We buy in the swivel casters for our transport trolleys, and so do most of the trolley builders we sell to. I want us to make our own: a caster with a mounting plate and a 200 mm wheel, no brake, 100,000 a year. A loaded trolley weighs up to 550 kg on four wheels, and on our customers' floors three of them sometimes carry it all. It goes at up to 4 km/h, over door sills up to 10 mm high, and one person has to get it moving with 250 N. The caster should take half as much again as its rated load without bending. It must run quietly and never go flat. The swivel mustn't rattle, so no more than 0.5 mm of up-and-down play when new.

They live in halls and wet yards that slope up to 5%, from -15 to +50 °C, with dust, string and film on the floor. Nobody will ever grease them. The frames have a flat pad of 150 x 120 mm, drilled for four M10 screws on either 97 x 69 or 105 x 75 mm. Heads or nuts hang up to 12 mm below the plate. The fixed wheels at the other end are 200 mm across and 50 wide; match them within 2 mm on diameter and 4 mm on width. The mounting face has to stand 230 to 245 mm above the floor, and the wheel has to swing all round within 175 mm of the plate's centre.

Keep it under 4 kg, and under 9 euros to make, all in. We have turning and grinding, plastics and rubber moulding, welding, a press shop, die casting, cold heading, heat treatment and plating. Foundries, forges, bearing makers and fastener suppliers are all within reach.

**Design reasoning**

## What the trolley does to one caster

Three wheels carrying 550 kg take 183 kg each. Goods are seldom stacked centrally, so I rate the caster at 205 kg, or 2,010 N.

The hard case is the sill. A wheel of 100 mm radius climbing 10 mm needs a push of 2,010 x √(100² - 90²) / 90 = 970 N at the axle.

## Trail and height

The wheel must trail to follow the trolley. Swinging within 175 mm limits the trail to about 75 mm, which would load the swivel with 2,010 x 0.075 = 151 N m. I take 56 mm, which gives 113 N m. On the sill, 970 N acting 122 mm below the crown adds 118 N m, 231 in all.

The mounting face stands at 238 mm, which leaves 38 mm above the wheel. The swivel head takes 26.5 of it.

## Main choices

| Question | Taken | Alternative | Why it loses |
| --- | --- | --- | --- |
| Swivel | Two ball rows, radii 32 and 24 mm | Plain pin in a bush | The pin bends under 231 N m; at 200 MPa it must be 23 mm thick, in a tall housing |
| Fork | One 3 mm pressing | Legs welded to a crown | 200,000 legs a year to fixture and weld, with the seam where bending is greatest |
| Wheel centre | Two 2 mm pressings | Cast iron | Walls of about 5 mm and a bore to machine: more mass and cost |
| Wheel bearing | Caged rollers | Plain plastic bush | Friction 0.15 at 10 mm radius costs 5,400 x 0.15 x 10/100 = 81 N, a third of the allowed push |
| Tyre | Solid, cured in two layers | Solid, cured at once | Cure time grows with thickness squared: 49 mm takes about four times as long as 24 |

## A swivel that holds the couple

The fork's crown runs between the rows: 24 balls of 8 mm above, 21 of 7 mm below. The upper balls over the wheel press up on the plate, and the lower balls opposite press down on the cup. With each half-row centred at 0.8 of its radius, the pull on the cup is 2,010 x (56 - 26) / (26 + 19) = 1.3 kN, and about 4 kN on the sill. It pries the cup about the edge of its seat, 10 mm off the axis, so the 12 mm pin takes 4 x (19 + 10) / 10 = 11.6 kN, or 103 MPa.

Each groove is 0.1 mm larger in radius than its balls, so it wraps them and centres the fork. The grooves are coined into the sheet. Hardened races would last longer, but they cost more.

Plate and cup meet metal to metal round the pin, so riveting can't squeeze the balls. The pressed depths may scatter by 0.45 mm together, so the cup's groove is pressed 0.6 mm low. After riveting the cup is closed on the balls while the fork turns, down to 0.03 mm of play a row.

A soft ring on the crown wipes the dish and keeps grease in.

## Getting round the screws

The fork's shelf lies 15.5 mm below the plate's underside, so it passes heads 12 mm deep. The legs are 58 mm apart inside and clear the 48.8 mm tyre by 4.6 mm a side when it is centred.

Each plate opening is a 12 mm hole crossed by a slot 10.5 wide and 15.5 long, angled outward. Its end centres lie on 97 x 69 and 105 x 75.

## Holding a tyre without glue

The tyre's foot is moulded 1.8 mm smaller in radius than the rim's seat, a stretch of 3.8%. On the rim the tread grows by about 3 mm across, so it is moulded at 197: moulded at 200 it would come out at 203, 1 mm over the limit. The rim halves pinch a bead under each lip, and eight rivets hold them together. The inner layer is out of sight and can contain reclaimed rubber, which serves the cost.

## A bearing nobody greases

Twelve 4 x 34.8 mm rollers run between a 19.9 mm sleeve and a 28 mm hub bore. The worst takes about 5 x 2,010 / 12 = 840 N, or 24 N/mm. That presses the sleeve with about 730 MPa and the hub with 620. The sleeve stands still and is loaded on one side for life, so it is hardened. The hub turns and spreads the wear, and it must stay soft because its ends are flanged over the rim.

The guards reach into the rim's hollow and keep string off the axle. End washers shut the grease in and take side thrust.

## Pieces and processes

At 100,000 a year every pressing and moulding earns its own tool.

| Piece | Material | Process | Asks of the shape |
| --- | --- | --- | --- |
| Top plate, fork | S355, 3 mm, zinc | Blank, draw, coin, pierce | One thickness, large radii |
| Lower cup | S355, 4 mm, zinc | Blank, press, coin, close at assembly | Groove concentric with the hole |
| Kingpin | C10C, zinc | Cold head, rivet | Modest head, soft steel |
| Rim half (2) | S235, 2 mm, zinc | Blank, draw, pierce | Walls opening outward |
| Thread guard (2) | DC01, 0.8 mm, zinc | Blank, dome, plunge collar | Round bends |
| Hub tube | S355 tube, phosphated | Turn, flange | Thin ends, shoulders |
| Axle sleeve | 16MnCr5, phosphated | Turn, case harden, grind | Plain cylinder |
| Tyre, core | Natural rubber | Compression mould | No layer over 25 mm |
| Seal ring | LDPE | Injection mould | Draft |
| End washer (2) | PA6 | Injection mould | Even walls |
| Roller cage | Acetal | Injection mould, four slides | Windows facing four ways |

Bought: balls, rollers, 5 mm rivets, M12 x 80 bolt of class 4.8 and all-metal lock nut.

## Assembly

1. Upside down: kingpin, plate, seal, greased balls, fork, lower balls, cup. Rivet, then close the cup.
2. Stand the hub in one rim half, add the tyre, press on the other half, rivet, and flange the hub.
3. Press in one washer, slide in the greased cage with its rollers, then press in the other washer.
4. Push the sleeve through and press a guard on each end.
5. Slide the wheel between the legs, push the bolt through and tighten the nut to 35 N m. The nut clamps legs and sleeve only; the wheel keeps 0.5 mm of end float.

## Check against the brief

| Target | Verdict |
| --- | --- |
| 550 kg trolley | Rated 205 kg against 183; to be tested |
| 1.5 times the rating | To be tested; estimated 256 MPa in the fork (yield 355) and 219 in the rim (yield 235) |
| 10 mm sill | Missed: estimated 340 MPa in fork and plate, so next to no reserve at full load. The jolt at 4 km/h comes on top and could bend them under a loaded trolley: both need thicker sheet, to be worked out with that jolt and then tested, at a cost in mass, price and height |
| 250 N to start; 4 km/h; quiet | To be tested on the level. Missed up a 5% slope: the weight alone takes 5,400 x 0.05 = 270 N there, whatever the caster; a question for the buyer: may a second person push there? |
| Never flat | Met: solid tyre |
| Swivel play 0.5 mm | 0.06 as set; to be tested |
| 5% slope | 100 N of thrust on 595 mm² of washer, 0.17 MPa on average; wear to be tested |
| -15 to +50 °C, wet, dust, string | To be tested; a wiping lip on the swivel and narrow gaps at the axle, not watertight |
| No greasing | Greased for life; life to be tested once the end washers fit tightly |
| Screws 97 x 69 or 105 x 75 | Met, 0.25 mm to spare round an M10 |
| Pad 150 x 120 | Met: 130 x 105 |
| Heads 12 mm deep | Met: 15.5 |
| Diameter 200 ±2 | Met by estimate: 197 as moulded + 3 = 200 on the rim; to be measured there |
| Width 50 ±4 | 48.8 as moulded; to be measured on the rim |
| Height 230 to 245 | Met: about 238 unloaded; the model shows 236.5, with the tyre as moulded |
| Swing 175 | Met: about 156 |
| Under 4 kg | 3.2 with the 3 mm sheet; to be worked out again with the thicker fork and plate |
| Under 9 euros | Not costed; to be worked out with the thicker sheet before release; served by unhardened grooves, pressed fork and rim, and the reclaimed core |

Weak spots I accept: the soft grooves will bed in. Roller play lets the tread rock by about 0.6 mm. The plate doesn't take a 105 x 80 screw pattern, which the brief doesn't ask for.

Still open; the model that follows has the 3 mm sheet:

- Thicker fork and plate: no release before this is done.
- End washers: their 0.1 mm press is less than the moulding's scatter, so some will be loose. The guards then shut them in, but grease can creep past the spigot. It needs a tighter press or ribs that crush, also before release.
- The buyer's answer on the slope: holds up nothing.

design.py (build123d, millimetres) builds the pieces and their assembly, and ends with product, the parts list, where each made piece names the folder of its shop programs. Its other words: bodies: what moves as one, the first standing still; joins: how the copies of a body hold; joints: a tree, each at 0 in the pose drawn; flexible: thin and springy; order: each copy with the way it comes from, and how far; show: about six seconds of the product at work; stands: false if it is held, hung or bolted down; mounted: what a wall, door or bench holds; set: formed after fitting; bends: pressed aside as the other moves; part_of: the larger machine; carries: the load of its use; yearly: how many are made in a year; spec: the ratings, loads, sizes and flows of such a product.

FILE: design.py
"""Swivel plate caster with a 200 wheel, for 205 kg: pressed steel fork, solid rubber tyre, roller bearing."""
from math import cos, radians, sin, sqrt, tan

from build123d import *


HEIGHT, OFFSET, WHEEL_R = 236.5, 56, 98.5  # with the tyre as moulded; on the rim its tread grows by 1.5, which makes them 238 and 100
RATED = 2010  # N
PLATE_TURN = 6

# Swivel head: r from the kingpin, z from the mounting face
SHEET = 3
PLATE_L, PLATE_W, PLATE_CORNER = 130, 105, 15
HOLE_X, HOLE_Y, HOLE_D = 101, 72, 12
SLOT_L, SLOT_W, SLOT_ANGLE = 15.5, 10.5, 37
DISH_R, DISH_EDGE = 42.5, 5
VALLEY_Z, VALLEY_BEND = -8, 2.5
TERRACE_Z, TERRACE_SLOPE = -5, 20
FLOOR_Z, FLOOR_BEND = -11, 8
UPPER_BALL, UPPER_R, UPPER_COUNT = 8, 32, 24
LOWER_BALL, LOWER_R, LOWER_COUNT = 7, 24, 21
TRACK_SLOPE, TRACK_EASE, BALL_PLAY = 30, 0.1, 0.03  # a groove's flank, its radius over the ball's, and the play a row
CUP_T, CUP_SLOPE, CUP_BEND, CUP_LIP_SLOPE, CUP_GAP = 4, 40, 3, 80, 0.8
CUP_CLOSING = 0.6  # the cup's groove is pressed so much low, and closed on the balls after riveting
PIN_D, PIN_HOLE = 12, 12.2
PIN_HEAD_D, PIN_HEAD_H, PIN_BOSS_D, PIN_BOSS_H, PIN_EDGE = 20, 4.2, 13.5, 1.4, 1
PIN_TAIL_D, PIN_TAIL_H = 20, 3.5
SEAL_R, SEAL_TOP, SEAL_FOOT, SEAL_DRAFT = 45.5, -6.5, -16.5, 0.15
SEAL_WALL, MOULD_FILLET = 1.6, 0.5
SEAL_LIP, SEAL_LIP_T = (41.2, -8.3), 1  # the lip is drawn free, 0.4 into the dish

# Fork
CROWN_R, CROWN_TOP, CROWN_EDGE, SKIRT_DRAFT = 46, -14.5, 6, 0.5
CROWN_SLOPE, CROWN_BEND, CROWN_EYE_Z, CROWN_HOLE_D = 45, 5, -13.9, 38
FORK_W, LEG_BLEND = 64, 8
SHELF_X, SHELF_Z, SHELF_R, SHELF_EDGE = 56, -18.5, 44, 10
SKIRT_Z, SKIRT_X, SKIRT_BEND = -28, -28, 12
LEG_TOP_X, TIP_BACK, TIP_FRONT, TIP_DROP, TIP_CORNER = 49, 22, 20, 18, 9
AXLE_D, AXLE_HOLE = 12, 12.5  # M12 bolt

# Wheel: r from the axle, z from the middle plane
TREAD_Z, TREAD_BEND, SHOULDER, SHOULDER_BEND = 9.5, 20, (96.5, 15.5), 6
BULGE, BULGE_BEND, TYRE_HEEL = (73, 26), 15, (62.5, 19)
RIB_R, RIB_PITCH, RIB_COUNT, RIB_D = 81, 3, 4, 1.2
BAND_W, BAND_H, BAND_EDGE = 6, 0.7, 0.4
LAND_R, LAND_W, LAND_Z = 75.5, 8.5, 24.2
SERRATION_L, SERRATION_COUNT = 8, 420
KNURL_Z, KNURL_L, KNURL_SLANT, KNURL_COUNT = 5, 3.6, 35, 380
RIDGE_W, RIDGE_H, RIDGE_ROOT = 1, 0.2, 0.05
CORE_R, CORE_W, CORE_TAPER, CORE_BEND = 86, 24, 1, 4  # the solid tyre is cured in two layers, each under 25 thick
SQUEEZE = 1.8  # the tyre's foot is moulded so much fuller than the rim's seat, flanks and lips
TYRE_BEAD, BEAD_BEND = (59.7, 24.6), 2
RIM_T, RIM_BEND, GUARD_T = 2, 3, 0.8
RIM_R, RIM_LIP, RIM_EDGE_Z = 63.5, (59.5, 22), 21.3
RIM_BOSS_R, RIM_WEB_R, RIM_SEAT_R, RIM_KNEE = 19.5, 31, 49, (51, 13.2)
RIVET_D, RIVET_HOLE, RIVET_HEAD_D, RIVET_HEAD_H, RIVET_R, RIVET_COUNT = 5, 5.1, 8.75, 3, 39.5, 8
GUARD_FLAT_R, GUARD_BEND = 20.5, 3
GUARD_STEP, GUARD_DOME, GUARD_DOME_BEND = (24, 27.5), (38, 27), 100
GUARD_R, GUARD_SHOULDER_Z, GUARD_EDGE_Z = 52, 24.3, 21
COLLAR_L, COLLAR_BEND, PRESS = 4.5, 0.8, 0.1  # the guards' collars and the washers' spigots are so much tight
HUB_D, HUB_BORE, HUB_SEAT_D, HUB_FLANGE_D, HUB_BEND = 32, 28, 30.4, 34, 0.5
SLEEVE_D, SLEEVE_BORE, SLEEVE_CHAMFER, END_FLOAT = 19.9, 13, 0.4, 0.5
WASHER_D, WASHER_BORE, WASHER_T, WASHER_SPIGOT, WASHER_RELIEF = 36, 22, 2, 6, 0.6
ROLLER_D, ROLLER_L, ROLLER_COUNT = 4, 34.8, 12  # needle roller of DIN 5402-3
CAGE_T, CAGE_RING, CORE_DRAFT = 3.5, 2, 0.35
WINDOW_W, WINDOW_L, LIP_GAP, LIP_L, LIP_SLOT = 4.2, 35.2, 3.8, 2, 1.2
BOLT_L, BOLT_THREAD, PITCH, HEX_AF, BOLT_HEAD_H = 80, 30, 1.75, 18, 7.5  # ISO 4016 M12
NUT_H, NUT_COLLAR_H, NUT_COLLAR_D = 10.5, 1.5, 17  # ISO 7719 M12

AXLE_Z = WHEEL_R - HEIGHT
UPPER_Z = TERRACE_Z - SHEET - UPPER_BALL / 2 - BALL_PLAY / 2
CROWN_Z = UPPER_Z - UPPER_BALL / 2 - BALL_PLAY / 2
UPPER_BEND, LOWER_BEND = UPPER_BALL / 2 + TRACK_EASE, LOWER_BALL / 2 + TRACK_EASE
CROWN_STEP = (UPPER_R - LOWER_R - (UPPER_BEND + SHEET + LOWER_BEND) * tan(radians(CROWN_SLOPE / 2))) * tan(radians(CROWN_SLOPE))
LOWER_Z = CROWN_Z + CROWN_STEP - SHEET - LOWER_BALL / 2 - BALL_PLAY / 2
CUP_Z = LOWER_Z - LOWER_BALL / 2 - BALL_PLAY / 2
CUP_LIP_Z = CROWN_Z - SHEET - CUP_GAP
LEG_Y = FORK_W / 2 - SHEET
SLEEVE_L = 2 * LEG_Y
COLLAR_R = (SLEEVE_D - PRESS) / 2
HUB_END = LEG_Y - GUARD_T - END_FLOAT / 2 - WASHER_T
HUB_LIP = (HUB_SEAT_D - HUB_BORE) / 2
RIM_FACE = HUB_END - HUB_LIP
HUB_SHOULDER = RIM_FACE - RIM_T
TYRE_SEAT, TYRE_KNEE = (RIM_SEAT_R - SQUEEZE, RIM_T), (RIM_KNEE[0] - SQUEEZE, RIM_KNEE[1] + SQUEEZE / 3)
TREAD_R = WHEEL_R - BAND_H
ROLLER_R = (SLEEVE_D + HUB_BORE) / 4
WINDOW_ANGLES = [90 * round(4 * i / ROLLER_COUNT) for i in range(ROLLER_COUNT)]
CAGE_R, CAGE_L = ROLLER_R + CAGE_T / 2, WINDOW_L + 2 * CAGE_RING


def groove(r, z, bend, inner, outer):
    """The corner of a ring groove with its crest (bend < 0: its trough) at r, z, and flanks of the slopes inner and outer."""
    half, lean = radians(outer + inner) / 2, radians(outer - inner) / 2
    return r + abs(bend) * sin(lean) / cos(half), z - bend + bend * cos(lean) / cos(half), abs(bend)


def flank(corner, slope, z, *bend):
    """Where the flank from a corner reaches z; its slope is positive if it rises outward."""
    return corner[0] + (z - corner[1]) / tan(radians(slope)), z, *bend


def cup_line(drop=0):
    track = groove(LOWER_R, CUP_Z - drop, -LOWER_BEND, CUP_SLOPE, CUP_LIP_SLOPE)
    return [(0, FLOOR_Z - SHEET), flank(track, -CUP_SLOPE, FLOOR_Z - SHEET, CUP_BEND + CUP_T), track, flank(track, CUP_LIP_SLOPE, CUP_LIP_Z + CUP_T / 2)]


# One face of each round pressing, from the axis outward: r, z and, at the corners, the bend radius
PLATE_TRACK = groove(UPPER_R, TERRACE_Z, UPPER_BEND + SHEET, TERRACE_SLOPE, TRACK_SLOPE)
PLATE_LINE = [(0, FLOOR_Z), flank(PLATE_TRACK, TERRACE_SLOPE, FLOOR_Z, FLOOR_BEND), PLATE_TRACK,
              flank(PLATE_TRACK, -TRACK_SLOPE, VALLEY_Z, VALLEY_BEND), (DISH_R, 0, DISH_EDGE), (PLATE_L, 0)]
LOWER_TRACK = groove(LOWER_R, CROWN_Z + CROWN_STEP, LOWER_BEND + SHEET, TRACK_SLOPE, CROWN_SLOPE)
UPPER_TRACK = groove(UPPER_R, CROWN_Z, -UPPER_BEND, CROWN_SLOPE, TRACK_SLOPE)
CROWN_LINE = [(0, CROWN_EYE_Z), flank(LOWER_TRACK, TRACK_SLOPE, CROWN_EYE_Z, SHEET), LOWER_TRACK, UPPER_TRACK,
              flank(UPPER_TRACK, TRACK_SLOPE, CROWN_TOP, CROWN_BEND), (CROWN_R, CROWN_TOP, CROWN_EDGE), (CROWN_R + SKIRT_DRAFT, AXLE_Z - 2 * TIP_DROP)]
RIM_LINE = [(0, HUB_SHOULDER), (RIM_BOSS_R, HUB_SHOULDER, RIM_BEND), (RIM_WEB_R, 0, RIM_BEND + RIM_T),
            (RIM_SEAT_R, 0, RIM_BEND + RIM_T), (*RIM_KNEE, RIM_BEND), (*RIM_LIP, RIM_BEND), (RIM_R, RIM_EDGE_Z)]
GUARD_LINE = [(COLLAR_R, LEG_Y - COLLAR_L), (COLLAR_R, LEG_Y, COLLAR_BEND + GUARD_T), (GUARD_FLAT_R, LEG_Y, GUARD_BEND),
              (*GUARD_STEP, GUARD_BEND), (*GUARD_DOME, GUARD_DOME_BEND), (GUARD_R, GUARD_SHOULDER_Z, GUARD_BEND), (GUARD_R, GUARD_EDGE_Z)]


def rounded(corners):
    """A line through the corners, rounded at each by its own radius."""
    with BuildLine() as line:
        FilletPolyline([c[:2] for c in corners], radius=[c[2] for c in corners[1:-1]])
    return line.wire()


def pressing(corners, thickness, side=Side.RIGHT):
    """A round piece of sheet. The metal lies under its line (Side.LEFT: over it)."""
    with BuildPart() as sheet:
        with BuildSketch(Plane.XZ):
            with BuildLine():
                add(rounded(corners).offset_2d(thickness, side=side))
            make_face()
        revolve(axis=Axis.Z)
    return sheet.part


def mounting_holes():
    with BuildSketch() as holes:
        for place in GridLocations(HOLE_X, HOLE_Y, 2, 2).local_locations:
            with Locations(place):
                Circle(HOLE_D / 2)
                SlotOverall(SLOT_L, SLOT_W, rotation=SLOT_ANGLE if place.position.X * place.position.Y > 0 else -SLOT_ANGLE)
    return holes.sketch


def make_top_plate():
    """The ring in its dish is the back of the upper ball groove."""
    with BuildPart() as plate:
        add(pressing(PLATE_LINE, SHEET))
        with BuildSketch():
            RectangleRounded(PLATE_L, PLATE_W, PLATE_CORNER)
            add(mounting_holes(), mode=Mode.SUBTRACT)
            Circle(PIN_HOLE / 2, mode=Mode.SUBTRACT)
        extrude(amount=SHEET - FLOOR_Z, both=True, mode=Mode.INTERSECT)
    return plate.part


def fork_form(inset):
    """The solid within the fork's outer (inset 0) or inner face (inset SHEET): a round crown, and a nose that gives shelf and legs."""
    line = rounded(CROWN_LINE)
    if inset:
        line = line.offset_2d(inset, side=Side.RIGHT, closed=False)
    ends = sorted((line @ 0, line @ 1), key=lambda p: p.X)
    top, foot = SHELF_Z - inset, ends[1].Y
    with BuildPart() as form:
        with BuildSketch(Plane.XZ.rotated((0, 0, 180))):
            with BuildLine():
                add(line)
                Polyline(ends[1], (0, foot), ends[0])
            make_face()
        revolve(axis=Axis.Z)
        with BuildSketch(Plane.YZ.offset(CROWN_R / 2)) as nose:
            with Locations((0, top)):
                Rectangle(FORK_W - 2 * inset, top - foot, align=(Align.CENTER, Align.MAX))
            fillet(nose.vertices().group_by(Axis.Y)[-1], SHELF_EDGE - inset)
        extrude(amount=OFFSET + TIP_FRONT)
        fillet([e for e in form.edges(Select.NEW) if e.center().Z > foot + 1], LEG_BLEND + inset)
    return form.part


def fork_trim():
    """What the trimming leaves: the legs' outline from the side, and the shelf's round edge from above."""
    top, tip = SHELF_Z - SHELF_EDGE, AXLE_Z - TIP_DROP
    with BuildPart() as outline:
        with BuildSketch(Plane.XZ):
            with BuildLine():
                add(rounded([(-2 * CROWN_R, SKIRT_Z), (SKIRT_X, SKIRT_Z, SKIRT_BEND), (OFFSET - TIP_BACK, tip, TIP_CORNER),
                             (OFFSET + TIP_FRONT, tip, TIP_CORNER), (LEG_TOP_X, top)]))
                Polyline((LEG_TOP_X, top), (LEG_TOP_X, 0), (-2 * CROWN_R, 0), (-2 * CROWN_R, SKIRT_Z))
            make_face()
        extrude(amount=2 * CROWN_R, both=True)
        with BuildSketch(), Locations((SHELF_X - SHELF_R, 0)):
            Circle(SHELF_R)
        extrude(amount=top)
    return outline.part


def make_fork():
    """With a ball groove in each face of its crown. Drawn with the nut tight: free, the legs spring open and let the wheel in."""
    with BuildPart() as fork:
        add(fork_form(0))
        add(fork_form(SHEET), mode=Mode.SUBTRACT)
        add(fork_trim(), mode=Mode.INTERSECT)
        Hole(CROWN_HOLE_D / 2)
        with Locations(Location((OFFSET, 0, AXLE_Z), (90, 0, 0))):
            Hole(AXLE_HOLE / 2)
    return fork.part


def make_lower_cup(drop=0):
    """As closed on the balls. Its lip runs just under the crown, and keeps the grease in."""
    with BuildPart() as cup:
        add(pressing(cup_line(drop), CUP_T))
        with BuildSketch(Plane.XY.offset(CUP_LIP_Z - drop)):
            Circle(CROWN_R)
            Circle(LOWER_R, mode=Mode.SUBTRACT)
        extrude(amount=2 * CUP_T, mode=Mode.SUBTRACT)
        Hole(PIN_HOLE / 2)
    return cup.part


def make_kingpin(tail=(PIN_TAIL_D, PIN_TAIL_H)):
    """As riveted; its origin is under the head."""
    with BuildPart() as pin:
        Cylinder(PIN_HEAD_D / 2, PIN_HEAD_H, align=(Align.CENTER, Align.CENTER, Align.MIN))
        Cylinder(PIN_BOSS_D / 2, PIN_HEAD_H + PIN_BOSS_H, align=(Align.CENTER, Align.CENTER, Align.MIN))
        Cylinder(PIN_D / 2, SHEET + CUP_T, align=(Align.CENTER, Align.CENTER, Align.MAX))
        with Locations((0, 0, -SHEET - CUP_T)):
            Cylinder(tail[0] / 2, tail[1], align=(Align.CENTER, Align.CENTER, Align.MAX))
        rims = pin.edges().filter_by(GeomType.CIRCLE).group_by(Axis.Z)
        fillet(rims[0] + rims[-1] + [rims[-2].sort_by(SortBy.RADIUS)[-1]], PIN_EDGE)
    return pin.part


def make_seal_ring():
    """Its hollow foot seats on the crown's rounded edge. The thin lip wipes the dish, and its spring keeps the foot seated."""
    inner = SEAL_R - SEAL_WALL
    root, rim = (inner - SEAL_DRAFT, SEAL_TOP - SEAL_LIP_T), (SEAL_R - SEAL_DRAFT, SEAL_TOP)
    with BuildPart() as seal:
        with BuildSketch(Plane.XZ) as section:
            Polygon((inner, SEAL_FOOT), (SEAL_R, SEAL_FOOT), rim, (inner, SEAL_TOP), SEAL_LIP, (SEAL_LIP[0], SEAL_LIP[1] - SEAL_LIP_T), root, align=None)
            fillet([section.vertices().sort_by_distance(corner)[0] for corner in (root, rim)], MOULD_FILLET)
            with Locations((CROWN_R - CROWN_EDGE, CROWN_TOP - CROWN_EDGE)):
                Circle(CROWN_EDGE, mode=Mode.SUBTRACT)
        revolve(axis=Axis.Z)
    return seal.part


def core_section():
    """Its bore lies on the rim's seat, and its sides taper outward."""
    (r0, z0), (r1, z1), side = TYRE_SEAT, TYRE_KNEE, CORE_W / 2
    half = [TYRE_SEAT, (r0 + (r1 - r0) * (side - z0) / (z1 - z0), side), (CORE_R, side - CORE_TAPER)]
    with BuildSketch() as section:
        Polygon(*[(r, -z) for r, z in half], *reversed(half), align=None)
        fillet(section.vertices().group_by(Axis.X)[-1], CORE_BEND)
    return section.sketch


def make_tyre_core():
    """The solid tyre's inner layer, of reclaimed rubber. Drawn as moulded: the rim stretches it."""
    with BuildPart() as core:
        with BuildSketch(Plane.XZ):
            add(core_section())
        revolve(axis=Axis.Z)
    return core.part


def ridge(length):
    """One line of the serrations or of the knurl, along x, with its root sunk in the face that carries it."""
    with BuildPart() as line:
        with BuildSketch(Plane.YZ):
            Polygon((-RIDGE_W / 2, -RIDGE_ROOT), (RIDGE_W / 2, -RIDGE_ROOT), (0, RIDGE_H), align=None)
        extrude(amount=length / 2, both=True)
    return line.part


def make_tyre():
    """Moulded over the core, with ribs and a ring of fine serrations on both sidewalls, and a band between two knurled rows round the tread.
    Drawn as moulded: the rim stretches its foot and pinches a bead under each lip, whose cut edge stands clear over the heel."""
    half = [TYRE_SEAT, (*TYRE_KNEE, RIM_BEND), (*TYRE_BEAD, BEAD_BEND), (*TYRE_HEEL, BEAD_BEND),
            (*BULGE, BULGE_BEND), (*SHOULDER, SHOULDER_BEND), (TREAD_R, TREAD_Z, TREAD_BEND)]
    slope = (SHOULDER[1] - BULGE[1]) / (SHOULDER[0] - BULGE[0])
    ribs = [RIB_R + i * RIB_PITCH for i in range(RIB_COUNT)]
    serrations = PolarLocations(LAND_R, SERRATION_COUNT) * (Pos(0, 0, LAND_Z) * ridge(SERRATION_L))
    knurl = PolarLocations(TREAD_R, KNURL_COUNT) * (Pos(0, 0, KNURL_Z) * Rot(KNURL_SLANT, 90, 0) * ridge(KNURL_L))
    with BuildPart() as tyre:
        with BuildSketch(Plane.XZ):
            with BuildLine():
                line = rounded([*half, *[(r, -z, *bend) for r, z, *bend in reversed(half)]])
                add(line)
                Line(line @ 0, line @ 1)
            make_face()
            with Locations([(r, way * (BULGE[1] + (r - BULGE[0]) * slope)) for r in ribs for way in (1, -1)]):
                Circle(RIB_D / 2)
            with Locations((WHEEL_R, 0)):
                RectangleRounded(BAND_W, BAND_W, BAND_EDGE, align=(Align.MAX, Align.CENTER))
            with Locations((LAND_R, 0)):
                Rectangle(LAND_W, 2 * LAND_Z)
            add(core_section(), mode=Mode.SUBTRACT)
        revolve(axis=Axis.Z)
        with Locations(Rot(0, 0, 0), Rot(180, 0, 0)):
            add(serrations + knurl)
    return tyre.part


def make_rim_half():
    with BuildPart() as rim:
        add(pressing(RIM_LINE, RIM_T, Side.LEFT))
        Cylinder(RIM_R, FORK_W, mode=Mode.INTERSECT)
        Hole(HUB_SEAT_D / 2)
        fillet(rim.edges().filter_by(GeomType.CIRCLE).group_by(Axis.Z)[-1].sort_by(SortBy.RADIUS)[0], HUB_BEND)
        with PolarLocations(RIVET_R, RIVET_COUNT):
            Hole(RIVET_HOLE / 2)
    return rim.part


def make_thread_guard():
    """Its collar is pressed onto the sleeve's end, so that the wheel stays one unit out of the fork. The leg backs it."""
    return pressing(GUARD_LINE, GUARD_T)


def make_hub_tube():
    """As set: each end is swelled into its rim half and flanged over it, which pinches the sheet against the shoulder."""
    with BuildPart() as hub:
        with BuildSketch(Plane.XZ) as section:
            Polygon((HUB_BORE / 2, 0), (HUB_D / 2, 0), (HUB_D / 2, HUB_SHOULDER), (HUB_SEAT_D / 2, HUB_SHOULDER), (HUB_SEAT_D / 2, RIM_FACE),
                    (HUB_FLANGE_D / 2, RIM_FACE), (HUB_FLANGE_D / 2, HUB_END), (HUB_BORE / 2, HUB_END), align=None)
            fillet(section.vertices().sort_by_distance((HUB_SEAT_D / 2, RIM_FACE))[0], HUB_BEND)
            fillet(section.vertices().sort_by_distance((HUB_BORE / 2, HUB_END))[0], HUB_BEND + HUB_LIP)
            mirror(about=Plane.XZ)
        revolve(axis=Axis.Z)
    return hub.part


def make_end_washer():
    """Pressed into the hub's end. It keeps rollers and grease in, runs close round the guard's collar, and takes the side thrust."""
    spigot = (HUB_BORE + PRESS) / 2
    hollow = spigot - WASHER_T
    with BuildPart() as washer:
        with BuildSketch(Plane.XZ) as section:
            Polygon((WASHER_BORE / 2, 0), (hollow, 0), (hollow + CORE_DRAFT, -WASHER_SPIGOT), (spigot, -WASHER_SPIGOT), (spigot, 0),
                    (WASHER_D / 2, 0), (WASHER_D / 2, WASHER_T), (WASHER_BORE / 2, WASHER_T), align=None)
            fillet(section.vertices().filter_by_position(Axis.Y, 0, 0).sort_by(Axis.X)[1:3], MOULD_FILLET)
            chamfer(section.vertices().sort_by_distance((spigot, -WASHER_SPIGOT))[0], SLEEVE_CHAMFER)
            chamfer(section.vertices().sort_by_distance((WASHER_BORE / 2, WASHER_T))[0], WASHER_RELIEF)
        revolve(axis=Axis.Z)
    return washer.part


def cage_bore():
    with BuildPart() as bore:
        Cone(CAGE_R - CAGE_T + CORE_DRAFT, CAGE_R - CAGE_T, CAGE_L)
    return bore.part


def cage_lips():
    """Place and reach of each lip: on both walls of a radial window, on the inner wall of a slanted one."""
    for i, (place, way) in enumerate(zip(PolarLocations(ROLLER_R, ROLLER_COUNT, rotate=False), WINDOW_ANGLES)):
        walls = [wall for wall in (1, -1) if wall * (360 * i / ROLLER_COUNT - way) <= 0]
        reach = (WINDOW_W - LIP_GAP) / len(walls)
        for wall in walls:
            yield place * Rot(0, 0, way) * Pos(sqrt(reach * (ROLLER_D - reach)), wall * WINDOW_W / 2), wall, reach

def cage_slots():
    """Through the end rings, under the lips."""
    with BuildPart() as slots:
        with BuildSketch(Plane.XY.offset(WINDOW_L / 2 - LIP_L)):
            for place, wall, _ in cage_lips():
                with Locations(place * Pos(0, -wall * LIP_SLOT / 2)):
                    Rectangle(CAGE_T, LIP_SLOT, align=(Align.MAX, Align.CENTER))
        extrude(amount=LIP_L + CAGE_RING)
        mirror(about=Plane.XY)
    return slots.part

def make_roller_cage():
    """The windows open toward four sides, three to each. A roller lies on its window's round floor, snapped in under lips at both ends."""
    with BuildPart() as cage:
        Cylinder(CAGE_R, CAGE_L)
        with BuildSketch():
            for place, way in zip(PolarLocations(ROLLER_R, ROLLER_COUNT, rotate=False), WINDOW_ANGLES):
                with Locations(place * Rot(0, 0, way)):
                    Circle(WINDOW_W / 2)
                    Rectangle(WINDOW_W, WINDOW_W, align=(Align.MIN, Align.CENTER))
                    Rectangle(2 * WINDOW_W, LIP_GAP)
        extrude(amount=WINDOW_L / 2, both=True, mode=Mode.SUBTRACT)
        with BuildSketch(Plane.XY.offset(WINDOW_L / 2), Plane.XY.offset(LIP_L - WINDOW_L / 2)):
            for place, _, reach in cage_lips():
                with Locations(place):
                    Rectangle(CAGE_T, 2 * reach, align=(Align.MIN, Align.CENTER))
            Circle(CAGE_R, mode=Mode.INTERSECT)
        extrude(amount=-LIP_L)
        add([cage_bore(), cage_slots()], mode=Mode.SUBTRACT)
    return cage.part


def make_axle_sleeve():
    with BuildPart() as sleeve:
        Cylinder(SLEEVE_D / 2, SLEEVE_L)
        Hole(SLEEVE_BORE / 2)
        ends = sleeve.edges().filter_by(GeomType.CIRCLE).group_by(Axis.Z)
        chamfer(ends[0] + ends[-1], SLEEVE_CHAMFER)
    return sleeve.part


def make_rivet():
    """As set, through the webs of both rim halves."""
    with BuildPart() as rivet:
        with BuildSketch(Plane.XZ):
            with BuildLine():
                Polyline((0, RIVET_HEAD_H), (0, -RIM_T), (RIVET_D / 2, -RIM_T), (RIVET_D / 2, 0), (RIVET_HEAD_D / 2, 0))
                TangentArc((0, RIVET_HEAD_H), (RIVET_HEAD_D / 2, 0), tangent=(1, 0))
            make_face()
        revolve(axis=Axis.Z)
        mirror(about=Plane.XY.offset(-RIM_T))
    return rivet.part


def hexagon(height):
    """A bolt's head or a nut, with its corners chamfered at 30 degrees."""
    with BuildPart() as head:
        with BuildSketch():
            RegularPolygon(HEX_AF / 2, 6, major_radius=False, rotation=30)
        extrude(amount=height)
        with BuildSketch(Plane.XZ):
            run = height / 2 / tan(radians(30))
            Polygon((0, 0), (HEX_AF / 2, 0), (HEX_AF / 2 + run, height / 2), (HEX_AF / 2, height), (0, height), align=None)
        revolve(axis=Axis.Z, mode=Mode.INTERSECT)
    return head.part


def make_axle_bolt():
    with BuildPart() as bolt:
        Cylinder(AXLE_D / 2, BOLT_L, align=(Align.CENTER, Align.CENTER, Align.MAX))
        chamfer(bolt.edges().sort_by(Axis.Z)[0], 0.6)
        add(hexagon(BOLT_HEAD_H))
    return bolt.part


def make_lock_nut():
    with BuildPart() as nut:
        add(hexagon(NUT_H))
        with Locations((0, 0, NUT_H)):
            Cylinder(NUT_COLLAR_D / 2, NUT_COLLAR_H, align=(Align.CENTER, Align.CENTER, Align.MIN))
        fillet(nut.edges().sort_by(Axis.Z)[-1], 1)
        Hole(AXLE_D / 2)
    return nut.part


def make_ball(d):
    with BuildPart() as ball:
        Sphere(d / 2)
    return ball.part


def make_roller():
    with BuildPart() as roller:
        Cylinder(ROLLER_D / 2, ROLLER_L)
        fillet(roller.edges().filter_by(GeomType.CIRCLE), 0.3)
    return roller.part


if __name__ == "__main__":
    head = Location((0, 0, HEIGHT))
    near, far = Location((OFFSET, 0, WHEEL_R), (90, 0, 0)), Location((OFFSET, 0, WHEEL_R), (-90, 0, 0))
    rim, guard, washer = make_rim_half(), make_thread_guard(), make_end_washer()
    upper, lower, roller, rivet = make_ball(UPPER_BALL), make_ball(LOWER_BALL), make_roller(), make_rivet()
    assembly = Compound(children=[
        head * Rot(0, 0, PLATE_TURN) * make_top_plate(),  # Top plate-1
        head * Pos(0, 0, FLOOR_Z) * make_kingpin(),  # Kingpin-1
        head * make_lower_cup(),  # Lower cup-1
        head * make_seal_ring(),  # Seal ring-1
        head * make_fork(),  # Fork-1
        *[head * Pos(0, 0, UPPER_Z) * place * upper for place in PolarLocations(UPPER_R, UPPER_COUNT)],  # Upper ball
        *[head * Pos(0, 0, LOWER_Z) * place * lower for place in PolarLocations(LOWER_R, LOWER_COUNT)],  # Lower ball
        near * make_tyre(),  # Tyre-1
        near * make_tyre_core(),  # Tyre core-1
        *[side * rim for side in (near, far)],  # Rim half
        *[near * Pos(0, 0, RIM_T) * place * rivet for place in PolarLocations(RIVET_R, RIVET_COUNT)],  # Rivet
        near * make_hub_tube(),  # Hub tube-1
        *[side * Pos(0, 0, HUB_END) * washer for side in (near, far)],  # End washer
        near * make_roller_cage(),  # Roller cage-1
        *[near * place * roller for place in PolarLocations(ROLLER_R, ROLLER_COUNT)],  # Roller
        near * make_axle_sleeve(),  # Axle sleeve-1
        *[side * guard for side in (near, far)],  # Thread guard
        near * Pos(0, 0, FORK_W / 2) * make_axle_bolt(),  # Axle bolt-1
        far * Pos(0, 0, FORK_W / 2) * make_lock_nut(),  # Lock nut-1
    ])

UPPER_BALLS = [f"Upper ball-{i + 1}" for i in range(UPPER_COUNT)]
LOWER_BALLS = [f"Lower ball-{i + 1}" for i in range(LOWER_COUNT)]
ROLLERS = [f"Roller-{i + 1}" for i in range(ROLLER_COUNT)]
RIVETS = [f"Rivet-{i + 1}" for i in range(RIVET_COUNT)]
CAGE_RATIO = HUB_BORE / (HUB_BORE + SLEEVE_D)  # the rollers orbit slower than the wheel turns
UP, DOWN, NEAR, FAR = [0, 0, 1], [0, 0, -1], [0, -1, 0], [0, 1, 0]

product = {
    "name": "Swivel plate caster 200",
    "yearly": 100000,
    "pieces": {
        "Top plate": {"folder": "top_plate", "material": "structural steel S355", "finish": "zinc steel"},  # cold-forming S355MC
        "Kingpin": {"folder": "kingpin", "material": "cold-heading steel C10C", "finish": "zinc steel", "set": True},
        "Lower cup": {"folder": "lower_cup", "material": "structural steel S355", "finish": "zinc steel", "set": True},  # cold-forming S355MC
        "Seal ring": {"folder": "seal_ring", "material": "LDPE", "finish": "#e4eaee plastic", "flexible": True},
        "Fork": {"folder": "fork", "material": "structural steel S355", "finish": "zinc steel"},  # cold-forming S355MC
        "Tyre": {"folder": "tyre", "material": "rubber NR", "finish": "black rubber"},
        "Tyre core": {"folder": "tyre_core", "material": "rubber NR", "finish": "black rubber"},  # blended with reclaim
        "Rim half": {"folder": "rim_half", "material": "mild steel S235", "finish": "zinc steel"},
        "Hub tube": {"folder": "hub_tube", "material": "structural steel S355", "finish": "blackened steel", "set": True},  # drawn and normalised E355 tube
        "End washer": {"folder": "end_washer", "material": "PA6", "finish": "black plastic"},
        "Roller cage": {"folder": "roller_cage", "material": "acetal (POM)", "finish": "white plastic"},
        "Axle sleeve": {"folder": "axle_sleeve", "material": "case-hardening steel 16MnCr5", "finish": "blackened steel"},
        "Thread guard": {"folder": "thread_guard", "material": "steel DC01", "finish": "zinc steel"},
        "Upper ball": {"bought": f"BALL {UPPER_BALL}"},
        "Lower ball": {"bought": f"BALL {LOWER_BALL}"},
        "Roller": {"bought": f"needle roller {ROLLER_D} x {ROLLER_L}, DIN 5402-3, hardened", "material": "bearing steel 100Cr6", "finish": "steel", "grams": 3.4},
        "Rivet": {"bought": f"RIVET {RIVET_D}x{2 * RIM_T}", "finish": "zinc steel"},
        "Axle bolt": {"bought": f"hexagon bolt with plain shank, ISO 4016 M{AXLE_D}x{BOLT_L}, class 4.8", "material": "steel", "finish": "zinc steel", "grams": 84,
                      "threads": [{"male": True, "d": AXLE_D, "pitch": PITCH, "from": [0, 0, BOLT_THREAD - BOLT_L], "to": [0, 0, -BOLT_L]}]},
        "Lock nut": {"bought": f"all-metal prevailing torque lock nut, ISO 7719 M{AXLE_D}", "material": "steel", "finish": "zinc steel", "grams": 17,
                     "threads": [{"male": False, "d": AXLE_D, "pitch": PITCH, "from": [0, 0, 0], "to": [0, 0, NUT_H]}]},
    },
    "bodies": {
        "plate": ["Top plate-1", "Kingpin-1", "Lower cup-1"],
        "fork": ["Fork-1", "Seal ring-1", *UPPER_BALLS, *LOWER_BALLS, "Axle sleeve-1", "Thread guard-1", "Thread guard-2", "Axle bolt-1", "Lock nut-1"],
        "wheel": ["Hub tube-1", "Rim half-1", "Rim half-2", *RIVETS, "Tyre-1", "Tyre core-1", "End washer-1", "End washer-2"],
        "cage": ["Roller cage-1", *ROLLERS],
    },
    "joins": [
        ["Kingpin-1", "Top plate-1", "stake"], ["Kingpin-1", "Lower cup-1", "stake"],
        ["Hub tube-1", "Rim half-1", "stake"], ["Hub tube-1", "Rim half-2", "stake"],
        *[[rivet, half, "stake"] for rivet in RIVETS for half in ("Rim half-1", "Rim half-2")],
        ["Tyre-1", "Tyre core-1", "overmould"],
        *[[layer, half, "press"] for layer in ("Tyre-1", "Tyre core-1") for half in ("Rim half-1", "Rim half-2")],
        ["End washer-1", "Hub tube-1", "press"], ["End washer-2", "Hub tube-1", "press"],
        ["Thread guard-1", "Axle sleeve-1", "press"], ["Thread guard-2", "Axle sleeve-1", "press"],
        *[[roller, "Roller cage-1", "snap"] for roller in ROLLERS],
    ],
    "bends": [["Seal ring-1", "Top plate-1"]],
    "joints": [
        {"name": "swivel", "type": "hinge", "on": "plate", "moves": "fork", "at": [0, 0, HEIGHT + UPPER_Z], "axis": UP},
        {"name": "wheel", "type": "hinge", "on": "fork", "moves": "wheel", "at": [OFFSET, 0, WHEEL_R], "axis": FAR},
        {"name": "cage", "type": "hinge", "on": "fork", "moves": "cage", "at": [OFFSET, 0, WHEEL_R], "axis": FAR},
    ],
    "order": [
        # The head is built upside down on the kingpin, with the balls laid in lithium grease; here the kingpin comes when it is riveted
        {"put": ["Top plate-1"]},
        {"put": ["Seal ring-1"], "from": DOWN, "travel": 30},
        {"put": UPPER_BALLS, "from": DOWN, "travel": 30},
        {"put": ["Fork-1"], "from": DOWN, "travel": 40},
        *[{"put": [ball], "from": DOWN, "travel": 160} for ball in LOWER_BALLS],
        {"put": ["Lower cup-1"], "from": DOWN, "travel": 160},
        {"put": ["Kingpin-1"], "from": UP, "travel": 40},  # riveted; then the cup is closed while the fork turns, which rolls the grooves in and takes out the play
        {"group": "wheel", "steps": [
            {"put": ["Rim half-2"]},
            {"put": ["Hub tube-1"], "from": NEAR, "travel": 70},
            {"group": "tyre", "steps": [{"put": ["Tyre core-1"]}, {"put": ["Tyre-1"], "from": NEAR, "travel": 50}]},  # the one is moulded over the other
            {"put": ["@tyre"], "from": NEAR, "travel": 70},
            {"put": ["Rim half-1"], "from": NEAR, "travel": 40},  # pressed home; then the rivets are set and the hub's ends flanged
            {"put": RIVETS, "from": NEAR, "travel": 40},
            {"put": ["End washer-2"], "from": FAR, "travel": 20},
            {"group": "bearing", "steps": [{"put": ["Roller cage-1"]}, *[
                {"put": [name], "from": [cos(radians(a)), 0, sin(radians(a))], "travel": 10} for name, a in zip(ROLLERS, WINDOW_ANGLES)]]},
            {"put": ["@bearing"], "from": NEAR, "travel": 60},  # packed for life with 4 g of lithium grease, NLGI 2
            {"put": ["End washer-1"], "from": NEAR, "travel": 20},
            {"put": ["Axle sleeve-1"], "from": NEAR, "travel": 70},
            {"put": ["Thread guard-1"], "from": NEAR, "travel": 20},
            {"put": ["Thread guard-2"], "from": FAR, "travel": 20},
        ]},
        {"put": ["@wheel"], "from": DOWN, "travel": 130},
        {"put": ["Axle bolt-1"], "from": NEAR, "travel": 90},
        {"put": ["Lock nut-1"], "from": FAR, "travel": 30},  # tightened to 35 N m
    ],
    "show": [{"move": {"swivel": swivel, "wheel": roll, "cage": roll * CAGE_RATIO}, "seconds": 2} for swivel, roll in ((0, -360), (180, -540), (360, -1080))],
    "carries": [{"on": ["Tyre-1"], "newtons": RATED, "way": UP, "at": [OFFSET, 0, 0]}],
    "spec": {"loads": [{"on": "Tyre-1", "newtons": RATED, "way": UP, "at": [OFFSET, 0, 0]}], "size": [None, None, HEIGHT], "grams": 3240},
    "stands": False,
    "mounted": ["Top plate-1"],
    "part_of": "transport trolley",
}
